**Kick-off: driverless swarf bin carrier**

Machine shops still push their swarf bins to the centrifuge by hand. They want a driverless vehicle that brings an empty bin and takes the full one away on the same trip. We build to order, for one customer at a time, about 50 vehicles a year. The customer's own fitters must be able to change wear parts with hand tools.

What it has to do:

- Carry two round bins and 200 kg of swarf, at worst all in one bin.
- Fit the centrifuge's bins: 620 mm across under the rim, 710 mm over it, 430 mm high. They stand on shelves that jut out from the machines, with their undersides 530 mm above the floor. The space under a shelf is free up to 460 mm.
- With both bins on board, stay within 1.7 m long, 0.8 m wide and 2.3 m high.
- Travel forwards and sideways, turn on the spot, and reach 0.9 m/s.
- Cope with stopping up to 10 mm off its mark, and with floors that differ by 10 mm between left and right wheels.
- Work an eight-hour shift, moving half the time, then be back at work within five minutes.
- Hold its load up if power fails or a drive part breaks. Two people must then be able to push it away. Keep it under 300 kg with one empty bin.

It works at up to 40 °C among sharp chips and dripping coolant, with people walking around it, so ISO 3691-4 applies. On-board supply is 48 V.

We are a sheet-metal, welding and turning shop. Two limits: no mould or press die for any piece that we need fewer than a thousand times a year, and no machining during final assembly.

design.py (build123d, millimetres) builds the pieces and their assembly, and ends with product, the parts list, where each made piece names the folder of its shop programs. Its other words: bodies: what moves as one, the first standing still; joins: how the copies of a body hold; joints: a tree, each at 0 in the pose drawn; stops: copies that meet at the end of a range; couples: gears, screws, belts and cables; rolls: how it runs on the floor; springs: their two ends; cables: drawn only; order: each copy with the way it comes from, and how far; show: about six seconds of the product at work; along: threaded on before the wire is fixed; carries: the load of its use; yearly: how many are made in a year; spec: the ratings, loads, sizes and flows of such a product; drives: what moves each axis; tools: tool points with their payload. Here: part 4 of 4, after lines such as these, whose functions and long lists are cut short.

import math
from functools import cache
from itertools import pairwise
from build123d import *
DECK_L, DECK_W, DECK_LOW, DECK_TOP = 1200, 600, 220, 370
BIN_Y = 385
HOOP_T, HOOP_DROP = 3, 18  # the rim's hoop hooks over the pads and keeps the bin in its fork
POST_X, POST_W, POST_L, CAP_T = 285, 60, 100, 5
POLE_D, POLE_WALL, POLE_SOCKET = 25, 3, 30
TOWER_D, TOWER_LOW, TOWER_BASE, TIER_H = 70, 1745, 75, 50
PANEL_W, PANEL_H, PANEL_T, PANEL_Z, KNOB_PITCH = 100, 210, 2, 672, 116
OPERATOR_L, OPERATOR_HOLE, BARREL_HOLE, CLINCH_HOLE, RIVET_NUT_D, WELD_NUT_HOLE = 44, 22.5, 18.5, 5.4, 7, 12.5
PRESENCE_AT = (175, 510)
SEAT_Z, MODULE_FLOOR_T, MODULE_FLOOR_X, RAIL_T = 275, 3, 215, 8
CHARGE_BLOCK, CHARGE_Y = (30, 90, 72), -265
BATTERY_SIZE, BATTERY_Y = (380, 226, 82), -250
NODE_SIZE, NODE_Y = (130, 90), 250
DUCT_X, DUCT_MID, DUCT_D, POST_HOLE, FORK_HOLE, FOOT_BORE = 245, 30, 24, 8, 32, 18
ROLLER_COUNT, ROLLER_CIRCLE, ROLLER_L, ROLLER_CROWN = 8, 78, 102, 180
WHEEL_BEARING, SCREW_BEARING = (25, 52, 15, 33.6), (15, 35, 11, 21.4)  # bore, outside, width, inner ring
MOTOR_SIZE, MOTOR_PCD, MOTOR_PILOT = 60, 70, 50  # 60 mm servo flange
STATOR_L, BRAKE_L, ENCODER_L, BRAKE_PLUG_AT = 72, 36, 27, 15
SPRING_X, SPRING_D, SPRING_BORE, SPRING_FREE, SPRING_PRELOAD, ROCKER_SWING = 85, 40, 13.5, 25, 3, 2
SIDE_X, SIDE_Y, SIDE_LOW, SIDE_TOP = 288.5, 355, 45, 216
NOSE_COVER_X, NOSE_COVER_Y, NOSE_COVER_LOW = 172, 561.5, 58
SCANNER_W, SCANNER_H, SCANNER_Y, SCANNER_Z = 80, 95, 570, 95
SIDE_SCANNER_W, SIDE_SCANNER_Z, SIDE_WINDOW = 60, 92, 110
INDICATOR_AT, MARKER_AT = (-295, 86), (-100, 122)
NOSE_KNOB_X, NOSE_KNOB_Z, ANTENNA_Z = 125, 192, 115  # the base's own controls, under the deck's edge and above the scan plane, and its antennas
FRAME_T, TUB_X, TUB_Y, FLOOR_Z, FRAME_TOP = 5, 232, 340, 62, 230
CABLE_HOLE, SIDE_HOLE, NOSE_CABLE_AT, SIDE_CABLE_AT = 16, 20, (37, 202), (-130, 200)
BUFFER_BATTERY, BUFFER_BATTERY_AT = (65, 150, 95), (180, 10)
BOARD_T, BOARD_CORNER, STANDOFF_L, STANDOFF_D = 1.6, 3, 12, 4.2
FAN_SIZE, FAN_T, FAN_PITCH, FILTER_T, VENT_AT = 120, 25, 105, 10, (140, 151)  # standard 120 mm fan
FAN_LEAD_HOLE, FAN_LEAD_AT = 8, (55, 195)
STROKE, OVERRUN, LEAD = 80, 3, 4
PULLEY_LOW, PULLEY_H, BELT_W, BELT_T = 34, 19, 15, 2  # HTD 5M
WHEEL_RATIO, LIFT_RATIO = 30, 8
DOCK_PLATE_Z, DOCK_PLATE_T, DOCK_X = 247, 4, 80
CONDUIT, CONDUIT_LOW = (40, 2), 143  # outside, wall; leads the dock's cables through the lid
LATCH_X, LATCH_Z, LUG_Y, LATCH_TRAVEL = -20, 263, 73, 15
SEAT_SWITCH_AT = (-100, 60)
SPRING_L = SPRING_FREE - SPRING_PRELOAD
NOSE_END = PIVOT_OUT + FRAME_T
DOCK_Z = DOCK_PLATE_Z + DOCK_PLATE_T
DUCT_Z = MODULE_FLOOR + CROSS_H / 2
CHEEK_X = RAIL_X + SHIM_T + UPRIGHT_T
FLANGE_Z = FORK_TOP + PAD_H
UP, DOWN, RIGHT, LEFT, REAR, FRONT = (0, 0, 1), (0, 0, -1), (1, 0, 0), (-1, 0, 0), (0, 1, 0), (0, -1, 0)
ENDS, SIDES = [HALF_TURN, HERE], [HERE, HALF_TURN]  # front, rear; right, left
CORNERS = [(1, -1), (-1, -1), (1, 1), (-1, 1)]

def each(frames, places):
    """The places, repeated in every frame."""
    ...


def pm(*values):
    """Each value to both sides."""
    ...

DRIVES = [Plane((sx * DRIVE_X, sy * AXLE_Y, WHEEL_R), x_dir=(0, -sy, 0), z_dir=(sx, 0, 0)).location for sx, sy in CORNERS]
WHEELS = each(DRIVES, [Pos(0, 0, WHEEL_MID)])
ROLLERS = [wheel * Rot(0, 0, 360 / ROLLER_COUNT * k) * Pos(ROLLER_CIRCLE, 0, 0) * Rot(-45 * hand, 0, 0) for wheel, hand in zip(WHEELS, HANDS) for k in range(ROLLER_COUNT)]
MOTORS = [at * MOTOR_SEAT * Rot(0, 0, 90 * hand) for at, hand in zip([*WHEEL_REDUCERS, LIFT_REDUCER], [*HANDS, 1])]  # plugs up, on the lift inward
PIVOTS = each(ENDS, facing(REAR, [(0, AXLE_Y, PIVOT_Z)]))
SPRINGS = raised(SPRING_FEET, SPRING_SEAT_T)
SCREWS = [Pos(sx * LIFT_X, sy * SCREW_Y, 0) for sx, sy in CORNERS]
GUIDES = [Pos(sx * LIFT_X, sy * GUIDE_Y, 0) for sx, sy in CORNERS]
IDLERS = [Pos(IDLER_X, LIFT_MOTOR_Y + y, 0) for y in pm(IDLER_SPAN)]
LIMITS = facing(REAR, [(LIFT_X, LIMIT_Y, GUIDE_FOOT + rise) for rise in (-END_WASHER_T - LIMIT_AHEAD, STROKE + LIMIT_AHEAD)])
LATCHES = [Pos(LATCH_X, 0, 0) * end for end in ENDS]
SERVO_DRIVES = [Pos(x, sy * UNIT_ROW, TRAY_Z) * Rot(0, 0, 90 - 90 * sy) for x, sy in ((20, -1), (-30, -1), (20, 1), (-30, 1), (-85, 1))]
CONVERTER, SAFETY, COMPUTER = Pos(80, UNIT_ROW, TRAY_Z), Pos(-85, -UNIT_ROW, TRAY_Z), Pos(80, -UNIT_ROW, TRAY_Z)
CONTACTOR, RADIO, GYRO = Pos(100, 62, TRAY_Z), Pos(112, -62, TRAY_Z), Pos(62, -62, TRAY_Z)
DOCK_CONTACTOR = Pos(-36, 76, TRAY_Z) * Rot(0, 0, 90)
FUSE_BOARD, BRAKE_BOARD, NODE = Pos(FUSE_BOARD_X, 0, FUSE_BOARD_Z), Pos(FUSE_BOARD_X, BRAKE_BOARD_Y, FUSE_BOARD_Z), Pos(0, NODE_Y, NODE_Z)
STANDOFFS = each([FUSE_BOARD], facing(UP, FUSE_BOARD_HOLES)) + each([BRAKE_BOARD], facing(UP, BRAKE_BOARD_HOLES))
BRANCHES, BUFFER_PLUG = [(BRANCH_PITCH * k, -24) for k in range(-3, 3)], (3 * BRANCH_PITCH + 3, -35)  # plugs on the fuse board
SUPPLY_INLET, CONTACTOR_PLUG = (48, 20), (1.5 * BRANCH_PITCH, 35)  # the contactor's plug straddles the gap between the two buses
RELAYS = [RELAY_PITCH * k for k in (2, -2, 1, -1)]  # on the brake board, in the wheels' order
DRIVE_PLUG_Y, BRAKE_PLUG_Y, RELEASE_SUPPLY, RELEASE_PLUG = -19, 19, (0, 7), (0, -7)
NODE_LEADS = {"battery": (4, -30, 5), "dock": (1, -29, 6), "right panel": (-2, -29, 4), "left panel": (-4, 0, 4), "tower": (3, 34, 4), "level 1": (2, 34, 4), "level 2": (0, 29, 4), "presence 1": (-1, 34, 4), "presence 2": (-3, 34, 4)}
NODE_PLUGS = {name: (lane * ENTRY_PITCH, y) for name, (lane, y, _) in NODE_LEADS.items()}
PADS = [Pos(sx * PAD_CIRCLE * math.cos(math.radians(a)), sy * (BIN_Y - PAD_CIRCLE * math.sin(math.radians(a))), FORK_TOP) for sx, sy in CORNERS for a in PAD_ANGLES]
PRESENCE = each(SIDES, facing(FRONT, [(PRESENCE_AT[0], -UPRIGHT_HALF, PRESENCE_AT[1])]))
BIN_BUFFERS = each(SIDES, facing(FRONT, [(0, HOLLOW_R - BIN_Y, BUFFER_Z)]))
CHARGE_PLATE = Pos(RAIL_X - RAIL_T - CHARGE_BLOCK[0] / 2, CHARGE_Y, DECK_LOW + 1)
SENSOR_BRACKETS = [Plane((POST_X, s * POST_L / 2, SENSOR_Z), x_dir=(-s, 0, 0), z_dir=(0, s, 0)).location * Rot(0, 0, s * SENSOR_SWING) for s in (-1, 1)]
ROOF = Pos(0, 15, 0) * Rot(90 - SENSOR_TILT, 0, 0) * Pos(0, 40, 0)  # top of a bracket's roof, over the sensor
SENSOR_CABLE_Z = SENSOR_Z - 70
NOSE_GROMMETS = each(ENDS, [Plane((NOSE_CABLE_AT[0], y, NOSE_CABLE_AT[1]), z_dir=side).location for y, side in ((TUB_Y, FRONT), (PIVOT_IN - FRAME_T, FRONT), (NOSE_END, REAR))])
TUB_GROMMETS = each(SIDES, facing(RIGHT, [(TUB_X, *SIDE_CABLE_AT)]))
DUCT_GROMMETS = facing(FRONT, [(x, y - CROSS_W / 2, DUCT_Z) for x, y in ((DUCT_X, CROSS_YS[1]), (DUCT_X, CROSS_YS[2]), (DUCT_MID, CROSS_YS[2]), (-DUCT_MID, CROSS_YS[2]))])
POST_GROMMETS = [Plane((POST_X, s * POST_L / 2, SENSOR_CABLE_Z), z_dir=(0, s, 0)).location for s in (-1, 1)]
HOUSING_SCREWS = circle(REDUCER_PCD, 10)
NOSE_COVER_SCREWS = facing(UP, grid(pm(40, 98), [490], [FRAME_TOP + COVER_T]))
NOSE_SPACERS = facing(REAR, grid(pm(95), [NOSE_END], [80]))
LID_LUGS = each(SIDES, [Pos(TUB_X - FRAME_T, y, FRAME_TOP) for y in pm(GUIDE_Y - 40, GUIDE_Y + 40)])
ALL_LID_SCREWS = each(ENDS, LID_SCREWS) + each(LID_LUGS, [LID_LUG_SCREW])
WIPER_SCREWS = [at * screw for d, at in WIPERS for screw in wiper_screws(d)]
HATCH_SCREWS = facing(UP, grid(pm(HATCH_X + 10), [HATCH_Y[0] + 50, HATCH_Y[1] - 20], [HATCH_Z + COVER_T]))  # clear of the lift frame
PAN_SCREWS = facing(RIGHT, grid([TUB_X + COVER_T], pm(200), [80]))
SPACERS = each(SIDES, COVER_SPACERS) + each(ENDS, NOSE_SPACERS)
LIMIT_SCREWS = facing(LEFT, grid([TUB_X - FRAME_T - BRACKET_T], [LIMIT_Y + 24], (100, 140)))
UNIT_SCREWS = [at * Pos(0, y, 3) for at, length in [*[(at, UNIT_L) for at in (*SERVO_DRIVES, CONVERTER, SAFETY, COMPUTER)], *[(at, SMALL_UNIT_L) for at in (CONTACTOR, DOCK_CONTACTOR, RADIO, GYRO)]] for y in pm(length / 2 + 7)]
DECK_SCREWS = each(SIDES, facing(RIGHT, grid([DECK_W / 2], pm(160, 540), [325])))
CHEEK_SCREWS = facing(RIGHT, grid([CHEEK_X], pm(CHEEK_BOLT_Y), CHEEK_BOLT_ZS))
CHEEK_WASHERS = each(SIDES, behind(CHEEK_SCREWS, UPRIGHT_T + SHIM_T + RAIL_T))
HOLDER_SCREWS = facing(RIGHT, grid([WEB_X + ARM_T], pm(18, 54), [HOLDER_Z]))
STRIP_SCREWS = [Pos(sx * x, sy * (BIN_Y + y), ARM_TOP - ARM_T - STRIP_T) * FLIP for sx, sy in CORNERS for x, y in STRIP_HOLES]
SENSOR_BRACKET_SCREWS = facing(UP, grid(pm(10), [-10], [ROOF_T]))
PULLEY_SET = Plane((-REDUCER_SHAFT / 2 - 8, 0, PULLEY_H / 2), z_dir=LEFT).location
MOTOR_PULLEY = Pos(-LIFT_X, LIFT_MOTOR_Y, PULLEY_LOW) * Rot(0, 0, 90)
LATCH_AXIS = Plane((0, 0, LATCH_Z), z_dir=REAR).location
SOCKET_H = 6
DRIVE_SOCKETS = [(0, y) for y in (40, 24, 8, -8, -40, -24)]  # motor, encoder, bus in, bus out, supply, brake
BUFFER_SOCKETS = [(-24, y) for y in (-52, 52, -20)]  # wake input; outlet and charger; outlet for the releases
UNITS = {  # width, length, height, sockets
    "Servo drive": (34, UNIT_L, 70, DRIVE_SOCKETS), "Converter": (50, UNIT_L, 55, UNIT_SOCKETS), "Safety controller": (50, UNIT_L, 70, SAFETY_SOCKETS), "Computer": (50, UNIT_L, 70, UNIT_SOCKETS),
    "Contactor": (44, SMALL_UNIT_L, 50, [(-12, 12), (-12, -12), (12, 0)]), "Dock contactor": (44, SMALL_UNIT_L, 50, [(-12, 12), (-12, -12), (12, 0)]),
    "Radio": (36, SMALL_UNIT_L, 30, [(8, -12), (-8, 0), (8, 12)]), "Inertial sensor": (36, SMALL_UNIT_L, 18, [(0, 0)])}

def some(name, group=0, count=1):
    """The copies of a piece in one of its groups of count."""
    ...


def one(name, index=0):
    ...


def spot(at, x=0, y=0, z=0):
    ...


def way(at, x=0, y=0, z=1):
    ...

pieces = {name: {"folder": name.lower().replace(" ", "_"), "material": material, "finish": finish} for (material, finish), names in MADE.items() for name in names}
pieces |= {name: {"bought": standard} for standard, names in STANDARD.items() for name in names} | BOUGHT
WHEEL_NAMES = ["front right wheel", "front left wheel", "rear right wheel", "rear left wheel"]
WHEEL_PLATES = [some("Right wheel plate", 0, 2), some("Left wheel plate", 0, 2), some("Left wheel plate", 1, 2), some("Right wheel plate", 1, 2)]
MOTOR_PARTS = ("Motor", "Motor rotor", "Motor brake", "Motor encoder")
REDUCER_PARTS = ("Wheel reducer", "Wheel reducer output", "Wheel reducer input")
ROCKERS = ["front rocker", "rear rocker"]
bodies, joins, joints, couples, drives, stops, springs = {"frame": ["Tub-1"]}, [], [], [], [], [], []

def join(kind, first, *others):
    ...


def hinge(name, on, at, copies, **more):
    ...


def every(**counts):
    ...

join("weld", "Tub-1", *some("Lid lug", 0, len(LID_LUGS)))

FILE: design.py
for end in range(2):
    join("weld", one("Nose", end), "Tub-1", one("Pivot plate", end), *some("Nose rib", end, 2), *some("Spring pad", end, 2))
    join("weld", one("Pivot plate", end), *some("Nose rib", end, 2))
    join("weld", one("Axle beam", end), one("Pivot boss", end), *some("Drive plate", end, 2))
    join("press", one("Pivot boss", end), *some("Pivot bush", end, 2))
    join("press", one("Nose", end), *some("Nose grommet", end, 3)[::2])
    join("press", one("Pivot plate", end), one("Nose grommet", 3 * end + 1))
    join("glue", one("Motor guard", end), one("Motor seal", end))
    join("glue", "Lid-1", one("Hatch gasket", end))
    hinge(ROCKERS[end], "frame", PIVOTS[end], [one("Axle beam", end), one("Pivot boss", end), *[copy for name in ("Drive plate", "Pivot bush", "Spring seat", "Seat screw", "Rocker spring") for copy in some(name, end, 2)]], range=pm(ROCKER_SWING))
    for k, swing in enumerate(pm(ROCKER_SWING), 2 * end):
        stops.append({"joint": ROCKERS[end], "at": swing, "between": [one("Axle beam", end), one("Nose rib", k)]})
        springs.append({"copy": one("Rocker spring", k), "from": [ROCKERS[end], spot(SPRINGS[k])], "to": ["frame", spot(SPRINGS[k], z=SPRING_L)]})

# Wheels, their motors and their rollers
for k, wheel in enumerate(WHEEL_NAMES):
    carrier = ROCKERS[k // 2]
    bodies[carrier] += [one(name, k) for name in ("Bearing housing", "Retaining ring", "Lip seal", "Wheel reducer", "Motor", "Motor brake", "Motor encoder")]
    bodies[carrier] += some("Housing screw", k, 4) + some("Motor screw", k, 4) + some("Wheel bearing outer", k, 2)
    turning = [one(name, k) for name in ("Hub", "Wheel shaft", "Bearing spacer", "Seal sleeve", "Hub washer", "Hub key", "Wheel reducer output", "End washer", "End screw")]
    turning += WHEEL_PLATES[k] + some("Wheel screw", k, 8) + some("Wheel bearing inner", k, 2)
    for name, count in (("Roller pin", 1), ("Roller washer", 2), ("Roller screw", 2)):
        turning += some(name, k, count * ROLLER_COUNT)
    hinge(wheel, carrier, Plane(WHEELS[k].position, z_dir=RIGHT).location, turning)
    hinge(f"{wheel} rotor", carrier, MOTORS[k], [one("Motor rotor", k), one("Wheel reducer input", k)])
    couples.append({"follows": f"{wheel} rotor", "drive": wheel, "ratio": WHEEL_RATIO, "between": [one("Wheel reducer input", k), one("Wheel reducer output", k)], "unit": True})
    drives.append({"joint": wheel, "by": [one("Motor", k), one("Motor rotor", k)], "rated": 21, "peak": 40, "speed": 600, "brake": True})  # its servo drive limits the current to these torques
    join("press", one("Wheel shaft", k), *some("Wheel bearing inner", k, 2), one("Seal sleeve", k), one("Hub key", k))
    join("press", one("Bearing housing", k), *some("Wheel bearing outer", k, 2), one("Lip seal", k))
    for r in range(k * ROLLER_COUNT, (k + 1) * ROLLER_COUNT):
        hinge(f"roller {r + 1}", wheel, ROLLERS[r], [one("Roller core", r), one("Roller tread", r), *some("Roller bearing", r, 2)])
        join("overmould", one("Roller tread", r), one("Roller core", r))  # the core is blasted and primed for it
        join("press", one("Roller core", r), *some("Roller bearing", r, 2))

# The lift carries the module, and the module the bin; both can be set down and left behind, but count as part of the lift
bodies["lift"] = every(Lift_rail=2, Lift_cross_tube=2, Dock_plate=1, Conduit=1, Conduit_grommet=1, Seat_pad=4, Round_socket=1, Slotted_socket=1, Socket_screw=4, Base_contact_block=1, Latch=2, Seat_switch=2, Dock_screw=10,
                       Lead_nut=4, Safety_nut=4, Shoulder_screw=16, Lift_column=4, Column_screw=16, Guide_post=4, Post_screw=4)
bodies["lift"] += some("End washer", 1, 4) + some("End washer", 4, 2) + some("End screw", 1, 4) + some("Board screw", 2, 6) + some("Barrel nut", 1, 2)
bodies["lift"] += every(
    Module_floor=1, Module_rail=2, Module_cross_tube=4, Cone_plate=2, Centring_cone=2, Cone_screw=2, Latch_lug=2, Lug_screw=4, Module_contact_block=1, Contact_screw=2, Battery=1, Battery_screw=4,
    IO_box=1, Box_screw=4, Cable_entry=1, IO_board=1, IO_box_lid=1, Box_lid_screw=4,
    Charge_plate=1, Charge_screw=2, Deck_seal=2, Cheek_shim=2, Holder_shim=2, Bin_buffer=2, Buffer_nut=2,
    Deck_cover=2, Deck_screw=8, Upright_half=2, Upright_hollow=2, Upright_ledge=2, Weld_nut=8, Clinch_nut=8, Cheek_screw=12, Cheek_washer=12, Cheek_nut=12, Presence_sensor=2, Control_panel=2, Panel_screw=8, Main_switch=1, Reset_button=1, Emergency_stop=2, Ring_nut=4,
    Fork_plate=1, Lower_arm=2, Holder_web=2, Holder_stay=4, Holder_screw=8, Bin_pad=len(PADS), Pad_sleeve=len(PADS), Pad_screw=len(PADS), Wear_strip=4, Strip_screw=len(STRIP_SCREWS), Sensor_post=1, Post_cap=1, Duct_grommet=4, Fork_grommet=1, Post_grommet=2, Rivet_nut=4,
    Sensor_bracket=2, Sensor_bracket_screw=4, Level_sensor=2, Sensor_screw=4, Pole_foot=1, Foot_screw=4, Pole=1, Pole_set_screw=2, Tower_base=1, Tower_lamps=1, Bin=1, Bin_hoop=1)
joints.append({"name": "lift", "type": "slide", "on": "frame", "moves": "lift", "at": spot(GUIDES[0], z=FRAME_TOP - 30), "axis": UP, "range": [-OVERRUN, STROKE + OVERRUN]})
drives.append({"joint": "lift", "by": ["Motor-5", "Motor rotor-5"], "rated": 4600, "peak": 7000, "speed": 20, "brake": True})  # 5900 N at 400 W with 35% in the screws; its servo drive limits the current
stops += [{"joint": "lift", "at": -OVERRUN, "between": ["Lift rail-1", "Guide bush-1"]}, {"joint": "lift", "at": STROKE + OVERRUN, "between": ["End washer-5", "Guide bush-1"]}]
for k in range(4):
    hinge(f"lift screw {k + 1}", "frame", SCREWS[k] * Pos(0, 0, FLOOR_Z + SCREW_BEARING[2]), [*[one(name, k) for name in ("Lead screw", "Screw pulley", "Pulley spacer", "Pulley key", "Pulley washer", "Pulley screw")], *some("Screw bearing inner", k, 2)])
    couples.append({"follows": f"lift screw {k + 1}", "drive": "lift", "ratio": -360 / LEAD, "between": [one("Lead screw", k), one("Lead nut", k)], "unit": True})
    join("press", one("Lead screw", k), *some("Screw bearing inner", k, 2), one("Pulley key", k))
    join("rests", one("Safety nut", k), one("Lead nut", k))
    join("press", one("Thrust housing", k), *some("Screw bearing outer", k, 2))
    join("weld", one("Seat pad", k), one("Lift rail", k % 2))
    join("rests", "Module floor-1", one("Seat pad", k))
hinge("lift pulley", "frame", MOTOR_PULLEY * Pos(0, 0, 40), ["Lift reducer output-1", "Motor pulley-1", "Pulley set screw-1"])
hinge("lift rotor", "frame", MOTORS[4], ["Motor rotor-5", "Lift reducer input-1"])
# The one belt turns all four screws, and the idlers run on its back
couples.append({"follows": "lift pulley", "drive": "lift screw 2", "between": ["Motor pulley-1", "Screw pulley-2"], "belt": "Belt-1"})
couples.append({"follows": "lift rotor", "drive": "lift pulley", "ratio": LIFT_RATIO, "between": ["Lift reducer input-1", "Lift reducer output-1"], "unit": True})
for k in range(2):
    hinge(f"idler {k + 1}", "frame", IDLERS[k] * Pos(0, 0, PULLEY_LOW + PULLEY_H / 2), [one("Idler", k)])
    couples.append({"follows": f"idler {k + 1}", "drive": "lift screw 2", "between": [one("Idler", k), "Screw pulley-2"], "belt": "Belt-1", "crossed": True})
    bodies[f"latch {k + 1}"] = [one("Latch bolt", k)]
    joints.append({"name": f"latch {k + 1}", "type": "slide", "on": "lift", "moves": f"latch {k + 1}", "at": spot(LATCHES[k] * LATCH_AXIS, z=LUG_Y - 20), "axis": way(LATCHES[k] * LATCH_AXIS, z=-1), "range": [0, LATCH_TRAVEL]})
    drives.append({"joint": f"latch {k + 1}", "by": [one("Latch", k), one("Latch bolt", k)], "rated": 15, "peak": 25, "speed": 100})
    join("weld", one("Lift rail", k), "Dock plate-1", *some("Lift cross tube", 0, 2))
    # Module frame and upright: TIG; holder: MAG
    join("weld", one("Module rail", k), *some("Module cross tube", 0, 4))
    join("weld", one("Upright half", k), one("Upright hollow", k), one("Upright ledge", k), *some("Weld nut", k, 4))
    join("weld", one("Cone plate", k), "Module floor-1", one("Module cross tube", 3 * k))
    join("press", one("Upright half", k), *some("Clinch nut", k, 4))
    join("press", one("Deck cover", k), one("Deck seal", k))
    join("weld", one("Holder web", k), "Fork plate-1", one("Lower arm", k))
join("weld", "Dock plate-1", "Conduit-1")
join("press", "Conduit-1", "Conduit grommet-1")
join("press", "Lid-1", *some("Column wiper", 0, 4), "Conduit wiper-1")
join("weld", "Upright half-1", "Upright half-2")
join("weld", "Module floor-1", *some("Module cross tube", 0, 4))
join("weld", "Sensor post-1", "Fork plate-1", "Post cap-1")
for k in range(4):
    join("weld", one("Holder stay", k), "Fork plate-1", one("Lower arm", k % 2))
join("press", "Tub-1", *some("Tub grommet", 0, 2), "Fan grommet-1")
join("press", "Module cross tube-2", "Duct grommet-1")
join("press", "Module cross tube-3", *some("Duct grommet", 0, 4)[1:])
join("press", "Fork plate-1", "Fork grommet-1")
join("press", "Sensor post-1", *some("Post grommet", 0, 2))
join("crimp", "Sensor post-1", *some("Rivet nut", 0, 4))  # the bulge that a rivet nut is set with is left off
join("press", "Tray-1", *some("Standoff", 0, len(STANDOFFS)))  # self-clinching; the heads that sink into the sheet are left off
join("press", "IO box-1", "Cable entry-1")
join("weld", "Bin-1", "Bin hoop-1")
join("rests", "Bin-1", *some("Bin pad", 1, len(PADS) // 2))


# ---------------------------------------------------------------- Order of assembly
def put(copies, source=None, travel=400):
    step = {"put": [copies] if isinstance(copies, str) else copies}
    return step | {"from": source, "travel": travel} if source else step


def move(copies, *path):
    return put(copies) | {"path": path}


def group(name, *steps):
    return {"group": name, "steps": list(steps)}


def drive_in(name, places, first=0, travel=25):
    """Screws, nuts or grommets, a step for those that point the same way."""
    ways = [way(at) for at in places]
    return [put([one(name, first + k) for k, its in enumerate(ways) if its == source], source, travel) for i, source in enumerate(ways) if source not in ways[:i]]


def rings(name, index):
    return [one(f"{name} bearing inner", index), one(f"{name} bearing outer", index)]


def wheel_steps(k):
    """Both plates go on the hub; each roller is set between its tabs, and its pin pushed through."""
    out, inward = way(WHEELS[k]), way(WHEELS[k], z=-1)
    steps = [put(one("Hub", k)), put(WHEEL_PLATES[k][1], inward, 60), put(some("Wheel screw", 2 * k + 1, 4), inward, 25), put(WHEEL_PLATES[k][0], out, 60), put(some("Wheel screw", 2 * k, 4), out, 25)]
    for r in range(k * ROLLER_COUNT, (k + 1) * ROLLER_COUNT):
        head, tail, radial = way(ROLLERS[r]), way(ROLLERS[r], z=-1), way(ROLLERS[r], 1, 0, 0)
        steps += [
            group(f"roller {r + 1}", put(one("Roller core", r)), put(one("Roller tread", r), head, 110), put(one("Roller bearing", 2 * r), head, 20), put(one("Roller bearing", 2 * r + 1), tail, 20)),
            put(some("Roller washer", r, 2), radial, 50), put(f"@roller {r + 1}", radial, 50), put(one("Roller pin", r), head, 125),
            put(one("Roller screw", 2 * r), head, 20), put(one("Roller screw", 2 * r + 1), tail, 20)]
    return steps


def axle_steps(end):
    outer, inner = way(PIVOTS[end]), way(PIVOTS[end], z=-1)
    steps = [put(one("Axle beam", end)), put(one("Pivot boss", end), outer, 80), put(one("Drive plate", 2 * end), RIGHT, 30), put(one("Drive plate", 2 * end + 1), LEFT, 30),
             put(one("Pivot bush", 2 * end), outer, 50), put(one("Pivot bush", 2 * end + 1), inner, 50),
             *[put(some(name, index, 2), UP, 40) for name, index in (("Spring seat", end), ("Seat screw", end), ("Rocker spring", end), ("Spring seat", 2 + end))]]
    for k in (2 * end, 2 * end + 1):
        out, inward = way(DRIVES[k]), way(DRIVES[k], z=-1)
        steps += [
            group(f"spindle {k + 1}",
                  put(one("Bearing housing", k)),
                  group(f"shaft {k + 1}", put(one("Wheel shaft", k)), put(rings("Wheel", 2 * k), out, 130), put(one("Bearing spacer", k), out, 120), put(rings("Wheel", 2 * k + 1), out, 80)),
                  put(f"@shaft {k + 1}", inward, 140), put(one("Retaining ring", k), inward, 30), put(one("Seal sleeve", k), out, 60), put(one("Lip seal", k), out, 60), put(one("Hub washer", k), out, 60), put(one("Hub key", k), way(DRIVES[k], 1, 0, 0), 60)),
            put(f"@spindle {k + 1}", out, 40),
            move([one(name, k) for name in REDUCER_PARTS], way(DRIVES[k], z=-32), [0, 0, -150]),
            *drive_in("Housing screw", each([DRIVES[k]], HOUSING_SCREWS), 4 * k, 40)]
    return steps


def base_steps():
    steps = [put("Tub-1"), put(some("Lid lug", 0, len(LID_LUGS)), UP, 30)]
    for end, outer in enumerate((FRONT, REAR)):
        ribs = [put(one("Nose rib", 2 * end + k), way(ENDS[end], side, 0, 0), 40) for k, side in enumerate((1, -1))]
        steps += [group(f"nose {end + 1}", put(one("Nose", end)), put(one("Pivot plate", end), DOWN, 200), *ribs, put(some("Spring pad", end, 2), UP, 30)), put(f"@nose {end + 1}", outer, 50)]
    steps += drive_in("Nose grommet", NOSE_GROMMETS) + drive_in("Tub grommet", TUB_GROMMETS)
    for end, outer in enumerate((FRONT, REAR)):
        steps += [put(some("Chip brush", end, 2), outer, 200), put(some("Brush screw", end, 4), outer, 20),
                  group(f"axle {end + 1}", *axle_steps(end)), put(f"@axle {end + 1}", DOWN, 220),
                  put(one("Pivot pin", end), outer, 110), put(one("Keeper", end), UP, 80), put(some("Keeper screw", end, 2), outer, 20)]
    steps += [put(some("Preload screw", 0, 4), UP, 50), put(some("Preload nut", 0, 4), UP, 30)]  # the springs go in slack, and are then screwed down
    for k in range(4):
        out = way(DRIVES[k])
        steps += [move([one(name, k) for name in MOTOR_PARTS], way(MOTORS[k], z=-150), [0, 0, 200]), put(some("Motor screw", k, 4), way(MOTORS[k], z=-1), 150),
                  group(WHEEL_NAMES[k], *wheel_steps(k)), put(f"@{WHEEL_NAMES[k]}", out, 130), put(one("End washer", k), out, 30), put(one("End screw", k), out, 40)]
    for end, outer in enumerate((FRONT, REAR)):
        steps += [move(one("Motor guard", end), way(ENDS[end], 0, -4, 0), [0, 0, 200]), put(some("Guard screw", end, 2), way(ENDS[end], 0, -1, 0), 20), put(one("Motor seal", end)) | {"in_place": "opened"},
                  group(f"scanner {end + 1}", put(one("Scanner bracket", end)), put([one("Safety scanner", end), one("Scanner window", end)], UP, 30), put(some("Scanner screw", end, 2), DOWN, 20)),
                  put(f"@scanner {end + 1}", outer, 120), put(some("Scanner bracket screw", end, 2), outer, 100)]
    steps += [put(["Fan-1", "Fan grommet-1"], RIGHT, 30), put(["Air filter-1", "Filter mat-1"], RIGHT, 30), put(some("Fan screw", 0, 4), RIGHT, 50), put(["Air filter-2", "Filter mat-2"], LEFT, 30), put(some("Filter screw", 0, 4), LEFT, 30),
              group("limits", put("Limit bracket-1"), put(some("Limit switch", 0, 2), REAR, 50)), move("@limits", [-30, 0, 0], [0, 0, 200]), *drive_in("Limit bracket screw", LIMIT_SCREWS)]
    for k in range(4):
        steps += [group(f"thrust bearing {k + 1}", put(one("Thrust housing", k)), put(rings("Screw", 2 * k + 1), DOWN, 30), put(rings("Screw", 2 * k), DOWN, 30)),
                  put(f"@thrust bearing {k + 1}", UP, 200), put(some("Thrust screw", k, 4), DOWN, 30),
                  group(f"jack {k + 1}", put([one("Lead screw", k), one("Lead nut", k), one("Safety nut", k)]), put(one("Lift column", k), UP, 150), put(some("Shoulder screw", k, 4), DOWN, 70)),
                  put(f"@jack {k + 1}", UP, 220)]
    steps += [put(some("Pulley spacer", 0, 4), DOWN, 40), move(some("Pulley key", 0, 4), [10, 0, 0], [0, 0, -40]), put(some("Screw pulley", 0, 4), DOWN, 40), put(some("Pulley washer", 0, 4), DOWN, 40), put(some("Pulley screw", 0, 4), DOWN, 40),
              put([*some("Idler axle", 0, 2), *some("Idler", 0, 2)], DOWN, 40), put(some("Idler washer", 0, 2), UP, 200), put(some("Idler screw", 0, 2), UP, 200),
              group("lift drive", put(["Lift reducer-1", "Lift reducer output-1", "Lift reducer input-1"]), put([one(name, 4) for name in MOTOR_PARTS], REAR, 60), put(some("Motor screw", 4, 4), REAR, 150)),
              put("@lift drive", UP, 220), put(some("Reducer screw", 0, 4), DOWN, 40),
              put("Motor pulley-1", DOWN, 40), move("Pulley set screw-1", way(MOTOR_PULLEY * PULLEY_SET, z=15), [0, 0, -40]),
              put("Belt-1") | {"in_place": "wound"},  # endless: laid over the pulleys with the tensioner slack
              put("Belly pan-1", DOWN, 80), *drive_in("Cover screw", each(SIDES, PAN_SCREWS)),
              put("Buffer battery-1", UP, 200), put("Battery strap-1", UP, 200), put(some("Strap screw", 0, 2), UP, 200), put(some("Rubber mount", 0, 4), UP, 200),
              group("tray", put("Tray-1"), put(some("Standoff", 0, len(STANDOFFS)), DOWN, 20), put(["Fuse board-1", "Brake board-1"], UP, 30), put(some("Board screw", 0, len(STANDOFFS)), UP, 30),
                    put(every(Servo_drive=5, Converter=1, Safety_controller=1, Computer=1, Contactor=1, Dock_contactor=1, Radio=1, Inertial_sensor=1), UP, 100), put(some("Unit screw", 0, len(UNIT_SCREWS)), UP, 100)),
              put("@tray", UP, 200), put(some("Tray screw", 0, 4), UP, 200),
              group("lid", put("Lid-1"), put([*some("Column wiper", 0, 4), "Conduit wiper-1"], DOWN, 20), put([*some("Column keeper", 0, 4), "Conduit keeper-1"], DOWN, 20), put(some("Wiper screw", 0, len(WIPER_SCREWS)), DOWN, 20),
                    put(some("Hatch gasket", 0, 2), UP, 20), put(some("Guide bush", 0, 4), DOWN, 30), put(some("Guide screw", 0, 16), UP, 30),
                    put(some("Guide post", 0, 4), DOWN, 100), put(some("End washer", 1, 4), DOWN, 20), put(some("End screw", 1, 4), DOWN, 30)),
              put("@lid", UP, 200), put(some("Lid screw", 0, len(ALL_LID_SCREWS)), UP, 30), put(some("Hatch", 0, 2), UP, 30), *drive_in("Cover screw", each(ENDS, HATCH_SCREWS), 4),
              *drive_in("Cover spacer", SPACERS, travel=70)]
    for end, (outer, inner) in enumerate(((FRONT, REAR), (REAR, FRONT))):
        steps += [group(f"end {end + 1}", put(one("Nose cover", end)), put([one("Emergency stop", 2 + end), ("Release switch-1", "Base switch-1")[end], one("Antenna", end)], outer, 60),
                        put([one("Ring nut", 4 + end), one("Ring nut", 6 + end), one("Barrel nut", 4 + end)], inner, 100)), put(f"@end {end + 1}", outer, 120)]
    steps += drive_in("Cover screw", each(ENDS, NOSE_COVER_SCREWS), 12) + drive_in("Cover screw", each(ENDS, NOSE_SPACERS), 28)
    for k, (out, inward) in enumerate(((RIGHT, LEFT), (LEFT, RIGHT))):
        steps += [group(f"side {k + 1}", put(one("Side cover", k)), put([one("Indicator", k), one("Marker lamp", k)], out, 40), put([*some("Indicator screw", k, 2), one("Barrel nut", k)], inward, 70)),
                  put(f"@side {k + 1}", out, 80), put(some("Cover screw", 5 + k, 4), out, 20),
                  group(f"side scanner {k + 1}", put(one("Scanner shelf", k)), put(one("Side scanner", k), UP, 30), put(some("Side scanner screw", k, 2), DOWN, 20)),
                  put(f"@side scanner {k + 1}", out, 80), put(some("Shelf screw", k, 2), out, 110)]
    return steps + [
        group("lift frame", put("Dock plate-1"), put("Conduit-1", DOWN, 30), put("Lift rail-1", RIGHT, 30), put("Lift rail-2", LEFT, 30), put(some("Lift cross tube", 0, 2), UP, 50), put(some("Seat pad", 0, 4), UP, 20),
              put("Conduit grommet-1", DOWN, 20), put(["Round socket-1", "Slotted socket-1"], UP, 20), put(some("Socket screw", 0, 4), DOWN, 60),
              put(every(Base_contact_block=1, Latch=2, Latch_bolt=2, Seat_switch=2), UP, 40), put(some("Dock screw", 0, 10), DOWN, 20)),
        put("@lift frame", UP, 120), put(some("Column screw", 0, 16) + some("Post screw", 0, 4), UP, 70)]

def module_steps():
    steps = [put("Module floor-1"), put(some("Module cross tube", 0, 4), UP, 30), put(some("Cone plate", 0, 2), UP, 100), put("Module rail-1", RIGHT, 30), put("Module rail-2", LEFT, 30), *drive_in("Duct grommet", DUCT_GROMMETS, travel=40),
             group("I/O box", put("IO box-1"), put("Cable entry-1", FRONT, 20), put("IO board-1", UP, 100), put(some("Board screw", 2, 6), UP, 100)),
             put("@I/O box", UP, 100), put(some("Box screw", 0, 4), DOWN, 20), put("IO box lid-1", UP, 40), put(some("Box lid screw", 0, 4), UP, 40),
             put(some("Centring cone", 0, 2), DOWN, 30), put(some("End washer", 4, 2), UP, 100), put(some("Cone screw", 0, 2), UP, 100),
             put("Charge plate-1", DOWN, 80), put(some("Charge screw", 0, 2), LEFT, 40), put("Battery-1", UP, 100), put(some("Battery screw", 0, 4), DOWN, 20),
             put([*some("Latch lug", 0, 2), "Module contact block-1"], DOWN, 30), put(some("Lug screw", 0, 4) + some("Contact screw", 0, 2), UP, 100)]
    halves = [group(f"upright half {k + 1}", put(one("Upright half", k)), put(some("Weld nut", k, 4) + some("Clinch nut", k, 4), way(SIDES[k], -1, 0, 0), 20),
                    put(one("Upright ledge", k), inner, 100), put(one("Upright hollow", k), UP, 450)) for k, inner in enumerate((REAR, FRONT))]
    steps += [group("upright", *halves, put("@upright half 1"), put("@upright half 2", REAR, 200),
                    put("Presence sensor-1", FRONT, 40), put("Presence sensor-2", REAR, 40), move("Barrel nut-3", [0, 25, 0], [0, 0, 400]), move("Barrel nut-4", [0, -25, 0], [0, 0, 400]),
                    *drive_in("Bin buffer", BIN_BUFFERS), move("Buffer nut-1", [0, 20, 0], [0, 0, 400]), move("Buffer nut-2", [0, -20, 0], [0, 0, 400])),
              put("@upright", UP, 200), put(some("Cheek shim", 0, 2), DOWN, 150), *drive_in("Cheek screw", each(SIDES, CHEEK_SCREWS), travel=35), *drive_in("Cheek washer", CHEEK_WASHERS), *drive_in("Cheek nut", CHEEK_WASHERS),
              *[group(f"deck {k + 1}", put(one("Deck cover", k)), put(one("Deck seal", k), inner, 20)) for k, inner in enumerate((REAR, FRONT))],
              *[move(f"@deck {k + 1}", way(end, 0, 2, 2), way(end, 0, 560, 0)) for k, end in enumerate(ENDS)], *drive_in("Deck screw", DECK_SCREWS),
              group("holder", put("Fork plate-1"), put(some("Holder stay", 0, 4), DOWN, 30), put(some("Holder web", 0, 2), DOWN, 30), put(some("Lower arm", 0, 2), DOWN, 30), put("Sensor post-1", UP, 30), put("Post cap-1", UP, 30),
                    put("Fork grommet-1", DOWN, 30), *drive_in("Post grommet", POST_GROMMETS), *drive_in("Rivet nut", each(SENSOR_BRACKETS, SENSOR_BRACKET_SCREWS)),
                    put(some("Bin pad", 0, len(PADS)), UP, 30), put(some("Pad sleeve", 0, len(PADS)), UP, 40), put(some("Pad screw", 0, len(PADS)), UP, 40), put(some("Wear strip", 0, 4), DOWN, 30), put(some("Strip screw", 0, len(STRIP_SCREWS)), DOWN, 30)),
              put("@holder", UP, 120), *[move(one("Holder shim", k), [0, 0, -80], way(side, 200, 0, 0)) for k, side in enumerate(SIDES)], *drive_in("Holder screw", each(SIDES, HOLDER_SCREWS), travel=80)]
    for k, (out, inward) in enumerate(((RIGHT, LEFT), (LEFT, RIGHT))):
        steps += [group(f"panel {k + 1}", put(one("Control panel", k)), put([("Main switch-1", "Reset button-1")[k], one("Emergency stop", k)], out, 60), put([one("Ring nut", k), one("Ring nut", 2 + k)], inward, 60)),
                  put(f"@panel {k + 1}", out, 120), put(some("Panel screw", k, 4), out, 20),
                  put(one("Sensor bracket", k), way(SENSOR_BRACKETS[k]), 40), put(some("Sensor bracket screw", k, 2), way(SENSOR_BRACKETS[k]), 20),
                  put(one("Level sensor", k), way(SENSOR_BRACKETS[k] * ROOF), 40), put(some("Sensor screw", k, 2), way(SENSOR_BRACKETS[k] * ROOF, z=-1), 20)]
    return steps + [put("Pole foot-1", UP, 30), put(some("Foot screw", 0, 4), UP, 60), put("Pole-1", UP, 60), put(["Tower base-1", "Tower lamps-1"], UP, 60), put(some("Pole set screw", 0, 2), RIGHT, 30)]


order = [*base_steps(), group("module", *module_steps()), put("@module", UP, 120) | {"aside": {one("Latch bolt", k): way(LATCHES[k] * LATCH_AXIS, z=-LATCH_TRAVEL) for k in range(2)}},
         group("bin", put("Bin-1"), put("Bin hoop-1", UP, 50)), move("@bin", [0, 0, HOOP_DROP + 5], [0, 500, 0])]

# ---------------------------------------------------------------- Cables
# 48 V (39 to 55 V), 40 A: battery (own fuse and management) > docking connector > dock contactor > the fuse board's control bus: converter (7.5 A) and the buffer battery's charger (3 A).
#   The dock contactor's coil hangs on the pilot pin, which only a seated module feeds (from the pack's 2 A fuse); it makes last and breaks first. So the base's bare pins are dead without a module.
#   Control bus > contactor > the board's drive bus: five servo drives (15 A each). So the open contactor cuts the drives off from both batteries.
# 24 V (20 to 29 V), 15 A: buffer battery > 15 A fuse > diode > control bus. Even a flat module is 10 V higher and holds the diode shut, so the buffer neither feeds the pack nor shares its load.
#   Without a module it takes over with no break: about 6 A at the 0.3 m/s that the drives then hold, and the electronics use up what braking gives back. Its charger runs only above 36 V.
# 54 V, 20 A from the station: charge plate > the battery's charge inlet (30 A fuse), which stays dead until the pilot pad is made.
# Each drive feeds its motor (wheels 6.5 A, 13 A peak; lift 7.5 A, 12 A peak), releases its brake (24 V, 0.4 A; the wheels' by way of the brake board) and reads the encoder, through a cable each.
#   It checks the encoder's two channels itself, and sends the safe speed to the safety controller over the bus.
# 24 V, 6 A from the converter: safety controller, computer and fan (0.2 A).
#   Safety controller: all four scanners, the base's stops and switches, contactor coil, the buffer battery's wake input, and the drives' bus (CANopen Safety, two torque-off channels, 24 V).
#   Through the dock's signal cable it also reaches both latches (0.35 A each), both seat switches, the module's key switch and its two stop channels.
#   Computer: the lift's limit switches, indicators, marker lamps, inertial sensor, and the radio with an antenna at each end.
# 24 V, 3 A from the buffer battery's unswitched outlet > brake board > release switch, by a cable of its own. The buffer battery keeps a third of its charge back for this.
#   Turned one way, the switch pulls the board's four relays, which take the wheel brakes off the drives and open them from this outlet (1.7 A) for pushing; no drive, converter or controller need work.
#   Turned the other way it opens the latches, by plain terminals of the safety controller and the dock's signal cable. Its second pole bars the drives.
# 48 V, 1 A from the battery's auxiliary outlet (2 A fuse in the pack) to the I/O board, which makes 24 V (0.3 A) for tower, level and presence sensors, and 3.3 V for itself.
# The base switch wakes the buffer battery, and closes the battery's wake loop through the dock, in series with the module's key; so it turns all off, and the dock of a parked module is dead.
# The base's two emergency stops have two channels of their own, which are never muted; the module's two lie in series in two more.
#   The module's channels are passed over only while both seat switches signal "empty" on their live outputs, and the drives then hold 0.3 m/s. A cut or unplugged dock cable signals nothing, and stops the vehicle.
#   Any stop, or a person in a scanner's field, brakes all five drives on a ramp (1 m/s2 sideways), then takes off their torque, closes their brakes and opens the contactor.
# Ties that hold the cables to tray, frame and upright are left off
POWER, MOTOR_LEAD, SIGNAL = "black rubber", "orange rubber", "grey rubber"


def cable(d, finish, *way_points):
    """A cable along straight runs, bent at each corner; a body's name holds for the points after it."""
    body, stations = "frame", []
    for entry in way_points:
        if isinstance(entry, str):
            body = entry
        else:
            stations.append((body, Vector(entry)))
    ways = [(b - a).normalized() for (_, a), (_, b) in pairwise(stations)]
    through = [(*stations[0], ways[0])]
    for (body, corner), (before, after) in zip(stations[1:], pairwise(ways)):
        reach = 3.6 * d * math.tan(math.radians(before.get_angle(after) / 2))
        through += [(body, corner - before * reach, before), (body, corner + after * reach, after)]
    through.append((*stations[-1], ways[-1]))
    return {"d": d, "finish": finish, "through": [[body, [round(v, 2) for v in point], [round(v, 4) for v in heading]] for body, point, heading in through]}


def socket(name, at, index):
    return spot(at, *UNITS[name][3][index], UNITS[name][2] + SOCKET_H)


def over(start, end, z, *by):
    """Up from one socket, along at height z, and down into another."""
    return [start, *[(*point[:2], z) for point in (start, *by, end)], end]


def turned(frame, *points):
    return [spot(frame, *point) for point in points]


drive_socket = [[socket("Servo drive", at, k) for k in range(len(DRIVE_SOCKETS))] for at in SERVO_DRIVES]
safety, computer, converter, contactor, dock_contactor, radio = [[socket(name, at, k) for k in range(len(UNITS[name][3]))] for name, at in (
    ("Safety controller", SAFETY), ("Computer", COMPUTER), ("Converter", CONVERTER), ("Contactor", CONTACTOR), ("Dock contactor", DOCK_CONTACTOR), ("Radio", RADIO))]
branch = [spot(FUSE_BOARD, *at, BOARD_T + 8) for at in BRANCHES]
node = {name: spot(NODE, *at, BOARD_T + 6) for name, at in NODE_PLUGS.items()}
power_plug = [spot(at, MOTOR_SIZE / 2 + 12, 0, -STATOR_L - BRAKE_L / 2) for at in MOTORS]
encoder_plug = [spot(at, MOTOR_SIZE / 2 + 8, 0, -STATOR_L - BRAKE_L - ENCODER_L / 2) for at in MOTORS]
brake_plug = [spot(at, MOTOR_SIZE / 2 + 8, BRAKE_PLUG_AT, -STATOR_L - BRAKE_L / 2) for at in MOTORS]
relay_in, relay_out = [[spot(BRAKE_BOARD, x, y, BOARD_T + 7) for x in RELAYS] for y in (DRIVE_PLUG_Y, BRAKE_PLUG_Y)]
release_supply, release_plug = [spot(BRAKE_BOARD, *at, BOARD_T + 9) for at in (RELEASE_SUPPLY, RELEASE_PLUG)]
buffer_wake, buffer_power, buffer_outlet = [spot(Pos(*BUFFER_BATTERY_AT, FLOOR_Z), *at, BUFFER_BATTERY[2] + SOCKET_H) for at in BUFFER_SOCKETS]
OPERATOR_BACK, LOOP_LOW = CHEEK_X + PANEL_T - OPERATOR_L, CONDUIT_LOW - 40

cables = [
    # Two hanging loops follow the lift; their bights rise by half its stroke, but are counted to the frame
    cable(10, POWER, "lift", (DOCK_X, 7, DOCK_Z), "frame", (DOCK_X, 7, LOOP_LOW), *over((DOCK_X - 25, 80, LOOP_LOW), dock_contactor[2], 175)),
    *[cable(6, POWER, *over(terminal, spot(FUSE_BOARD, SUPPLY_INLET[0] + x, SUPPLY_INLET[1], BOARD_T + 12), z)) for terminal, x, z in zip(dock_contactor, pm(3.6), (173, 189))],
    cable(7, SIGNAL, "lift", (DOCK_X, -7, DOCK_Z), "frame", (DOCK_X, -7, LOOP_LOW), *over((DOCK_X - 60, -7, LOOP_LOW), safety[11], 218)),
    *[cable(6, POWER, *over(terminal, spot(FUSE_BOARD, CONTACTOR_PLUG[0] + x, CONTACTOR_PLUG[1], BOARD_T + 22), z)) for terminal, x, z in zip(contactor, pm(5), (171, 160))],
    cable(6, POWER, *over(branch[0], drive_socket[4][4], 183)), cable(6, POWER, *over(branch[1], drive_socket[3][4], 183)), cable(6, POWER, *over(branch[2], drive_socket[2][4], 180, (-35, 80))),
    cable(6, POWER, *over(branch[3], drive_socket[1][4], 183)), cable(6, POWER, *over(branch[4], drive_socket[0][4], 183)),
    cable(5, POWER, *over(branch[5], converter[0], 190, (-25, 60))), cable(7, POWER, *over(spot(FUSE_BOARD, *BUFFER_PLUG, BOARD_T + 12), buffer_power, 191, (95, 50))),
    cable(5, POWER, *over(converter[1], safety[5], 183, (0, 75))), cable(5, POWER, *over(converter[5], computer[9], 183, (135, 95), (135, -30))),
    cable(4, SIGNAL, *over(safety[4], contactor[2], 210, (0, -40))), cable(5, SIGNAL, *over(safety[6], computer[0], 218)),
    cable(4, SIGNAL, *over(computer[8], radio[1], 176, (115, -112))), cable(4, SIGNAL, *over(computer[4], socket("Inertial sensor", GYRO, 0), 176)),
    *[cable(5, SIGNAL, *over(start, end, z, *by)) for start, end, z, *by in (
        (safety[8], drive_socket[1][2], 177), (drive_socket[1][3], drive_socket[0][2], 177), (drive_socket[0][3], drive_socket[2][3], 199, (42, -110), (42, 110)),
        (drive_socket[2][2], drive_socket[3][3], 177), (drive_socket[3][2], drive_socket[4][2], 177))],
    cable(8, MOTOR_LEAD, drive_socket[4][0], (*drive_socket[4][0][:2], 215), (-108, power_plug[4][1], 215), (-108, *power_plug[4][1:]), power_plug[4]),
    cable(5, SIGNAL, drive_socket[4][1], (*drive_socket[4][1][:2], 192), (-122, encoder_plug[4][1], 192), (-122, *encoder_plug[4][1:]), encoder_plug[4]),
    cable(4, SIGNAL, spot(LIMITS[0], z=26), *over(spot(LIMITS[0], z=62), computer[5], 176)),
    cable(4, SIGNAL, spot(LIMITS[1], z=26), *over(spot(LIMITS[1], z=44), computer[1], 190, (110, -180))),
    cable(5, SIGNAL, *over(safety[7], buffer_wake, 190)),
    cable(4, SIGNAL, drive_socket[4][5], (*drive_socket[4][5][:2], 176), (-126, *brake_plug[4][1:]), brake_plug[4]),
    cable(4, POWER, *over(buffer_outlet, release_supply, 204)),
    cable(4, POWER, *turned(ENDS[0], (NOSE_KNOB_X - 11, NOSE_END + 19, NOSE_KNOB_Z), *[(NOSE_CABLE_AT[0] + 4, y, NOSE_CABLE_AT[1] - 1) for y in (NOSE_END + 19, 310)]), (-40, -215, 162), (*release_plug[:2], 162), release_plug),
    cable(3, POWER, *[(x, y, FAN_LEAD_AT[1]) for x, y in ((TUB_X + 18, VENT_AT[0] - FAN_SIZE / 2), (TUB_X + 18, FAN_LEAD_AT[0]), (200, FAN_LEAD_AT[0]))], (*converter[6][:2], 160), converter[6]),
]
for k, (to_relay, to_brake) in enumerate(((169, 197), (169, 172), (195, 204), (210, 211))):
    aside = (encoder_plug[k][0], 230 * CORNERS[k][1])
    cables.append(cable(3, POWER, *over(drive_socket[k][5], relay_in[k], to_relay)))
    for d, finish, path in ((8, MOTOR_LEAD, over(power_plug[k], drive_socket[k][0], 190)), (5, SIGNAL, over(encoder_plug[k], drive_socket[k][1], 177, aside)), (4, POWER, over(brake_plug[k], relay_out[k], to_brake))):
        cables.append(cable(d, finish, ROCKERS[k // 2], *path[:2], "frame", *path[2:]))
for end, inlets, antenna_z, bends in zip(ENDS, ([safety[0], safety[2], radio[0]], [safety[1], safety[10], radio[2]]), (172, 182),
                                         ([[], [(-55, -205)], []], [[(-55, 200), (-55, 0), (-120, -100), (-120, -150)], [(-62, 195), (-62, -70), (-55, -120)], []])):
    x, z = NOSE_CABLE_AT
    rim, back = NOSE_KNOB_X - 10, NOSE_END + 15
    outside = ([(x, SCANNER_Y - 25, SCANNER_Z + 50), (x, SCANNER_Y - 25, z + 4)],
               [(rim + 2, back + 10, z - 1), (x - 4, back + 10, z - 1)],
               [(NOSE_KNOB_X, NOSE_COVER_Y - 22, ANTENNA_Z), (NOSE_KNOB_X, back, ANTENNA_Z), (x, back, z - 32), (x, back, z - 5)])
    for d, run, level, inlet, bend in zip((5, 5, 3), outside, (z + 4, z - 2, antenna_z), inlets, bends):
        lane, _, high = run[-1]
        cables.append(cable(d, SIGNAL, *turned(end, *run, (lane, 310, high), (lane, 260, level)), *[(*point[:2], level) for point in (*bend, inlet)], inlet))
    cables.append(cable(4, SIGNAL, *turned(end, *[(x, back + 16, NOSE_KNOB_Z + 4.5) for x in pm(rim)])))
for side, inlets, bends in zip(SIDES, ([safety[9], *computer[6:8]], [safety[3], *computer[2:4]]), ([(-15, -145, 183), (135, -135, 200), (135, -135, 205)], [(-115, -100, 176), (10, -65, 183), (20, -60, 183)])):
    y, z = SIDE_CABLE_AT
    outside = ([(278, -SIDE_SCANNER_W / 2 - 8, 130), (278, -55, 130), (255, -55, 155), (255, -55, z - 5), (255, y, z - 5)],
               [(SIDE_X - 22, *MARKER_AT), (250, *MARKER_AT), (250, MARKER_AT[0], 150), (270, y, 170), (270, y, z)],
               [(SIDE_X, *INDICATOR_AT), (262, *INDICATOR_AT), (262, INDICATOR_AT[0], z + 5), (262, y, z + 5)])
    for run, inlet, bend in zip(outside, inlets, bends):
        cables.append(cable(4, SIGNAL, *turned(side, *run, (170, y, run[-1][2])), bend, (*inlet[:2], bend[2]), inlet))
for s in (-1, 1):
    x, y = SEAT_SWITCH_AT
    cables += [cable(4, SIGNAL, "lift", (LATCH_X + 15, 25 * s, DOCK_Z + 6), (DOCK_X - 25, 25 * s, DOCK_Z + 6)),
               cable(4, SIGNAL, "lift", (x + 15, y * s, DOCK_Z + 6), (x + 40, y * s, DOCK_Z + 6), (x + 40, 5 * s, DOCK_Z + 6), (DOCK_X - 25, 5 * s, DOCK_Z + 6))]


def into_box(name, y=NODE_Y - 80):
    """Through its hole in the cable entry, and down into its plug."""
    return [(node[name][0], y, DUCT_Z), (*node[name][:2], DUCT_Z), node[name]]


def to_node(name, duct, *run):
    """Down the upright, through a hole in the cross tube (duct: x, z), to a plug of the I/O board."""
    x, z = duct
    return cable(NODE_LEADS[name][2], SIGNAL, "lift", *run, (x, run[-1][1], run[-1][2]), (x, run[-1][1], z), (x, 135, z), *into_box(name))


battery_plug = [(BATTERY_SIZE[0] / 2 + 12, BATTERY_Y + y, DUCT_Z) for y in (15, 45, -15)]
cables += [
    cable(8, POWER, "lift", spot(CHARGE_PLATE, z=CHARGE_BLOCK[2]), spot(CHARGE_PLATE, z=DUCT_Z - DECK_LOW - 1), battery_plug[2]),
    cable(10, POWER, "lift", battery_plug[0], (DUCT_X + 5, battery_plug[0][1], DUCT_Z), (DUCT_X + 5, -45, DUCT_Z), (DOCK_X, -12, DUCT_Z + 14), (DOCK_X, -12, SEAT_Z)),
    cable(5, POWER, "lift", battery_plug[1], (DUCT_X - 6, battery_plug[1][1], DUCT_Z), (DUCT_X - 6, -90, DUCT_Z), (200, -20, DUCT_Z - 20), (DUCT_X, 70, DUCT_Z), (DUCT_X, 160, DUCT_Z), *into_box("battery", 160)),
    cable(6, SIGNAL, "lift", (DOCK_X, 12, SEAT_Z), *[(x, y, DUCT_Z - 5) for x, y in ((DOCK_X, 12), (DUCT_MID, 70), (DUCT_MID, 135))], *into_box("dock")),
    to_node("right panel", (-25, DUCT_Z - 4), (OPERATOR_BACK, -6, PANEL_Z - KNOB_PITCH / 2), (230, -6, PANEL_Z - KNOB_PITCH / 2), (230, -6, 385)),
    to_node("left panel", (-35, DUCT_Z - 4), (-OPERATOR_BACK, 6, PANEL_Z - KNOB_PITCH / 2), (-230, 6, PANEL_Z - KNOB_PITCH / 2), (-230, 6, 385)),
    to_node("presence 1", (-30, DUCT_Z + 2), spot(PRESENCE[0], z=-22), spot(PRESENCE[0], z=-56), (PRESENCE_AT[0], -24, 395)),
    to_node("presence 2", (-36, DUCT_Z + 4), spot(PRESENCE[1], z=-22), spot(PRESENCE[1], z=-56), (-PRESENCE_AT[0], 24, 395)),
    to_node("tower", (35, DUCT_Z + 4), (POST_X, 0, TOWER_LOW + POLE_SOCKET), (POST_X, 0, 1000), (POST_X - 11, 0, 930), (POST_X - 11, 0, 830), (210, 0, 780), (210, 0, 405)),
]
for k, s in enumerate((-1, 1)):
    sensor = SENSOR_BRACKETS[k] * ROOF
    cables += [
        to_node(f"level {k + 1}", ((29, DUCT_Z + 7), (-24, DUCT_Z + 5))[k], spot(sensor, 0, -22, 34), spot(sensor, 0, -42, 34), (POST_X, 90 * s, SENSOR_CABLE_Z), (POST_X, 20 * s, SENSOR_CABLE_Z),
                (POST_X - 11, 7 * s, 930), (POST_X - 11, 7 * s, 830), (210, 12 * s, 780), (210, 12 * s, 415)),
        cable(4, SIGNAL, "lift", *turned(SIDES[k], *[(x, 8, PANEL_Z + rise * KNOB_PITCH / 2) for x, rise in ((OPERATOR_BACK, 1), (OPERATOR_BACK - 18, 1), (OPERATOR_BACK - 18, -1), (OPERATOR_BACK, -1))]))]

product = {
    "name": "Swarf bin carrier",
    "yearly": 50,
    "pieces": pieces,
    "bodies": bodies,
    "joins": joins,
    "joints": joints,
    "stops": stops,
    "springs": springs,
    "couples": couples,
    "drives": drives,
    "tools": [{"on": "Fork plate-1", "at": [0, BIN_Y, FLANGE_Z], "payload_kg": 200}],
    # The mecanum wheels also take it sideways and turn it on the spot
    "rolls": {"along": REAR, "wheels": [[wheel, *some("Roller tread", k, ROLLER_COUNT)] for k, wheel in enumerate(WHEEL_NAMES)]},
    "carries": [{"on": ["Bin-1"], "newtons": 1960}],
    "cables": cables,
    "order": order,
    "show": [{"move": {"lift": STROKE}, "seconds": 1.2}, {"move": {"roll": -700}, "seconds": 1.8}, {"move": {"lift": 0}, "seconds": 1.2},
             *[{"move": {"latch 1": travel, "latch 2": travel}, "seconds": 0.2} for travel in (LATCH_TRAVEL, 0)], {"move": {"roll": 0}, "seconds": 1.8}],
    "spec": {"grams": 225000, "volts": 48},
}
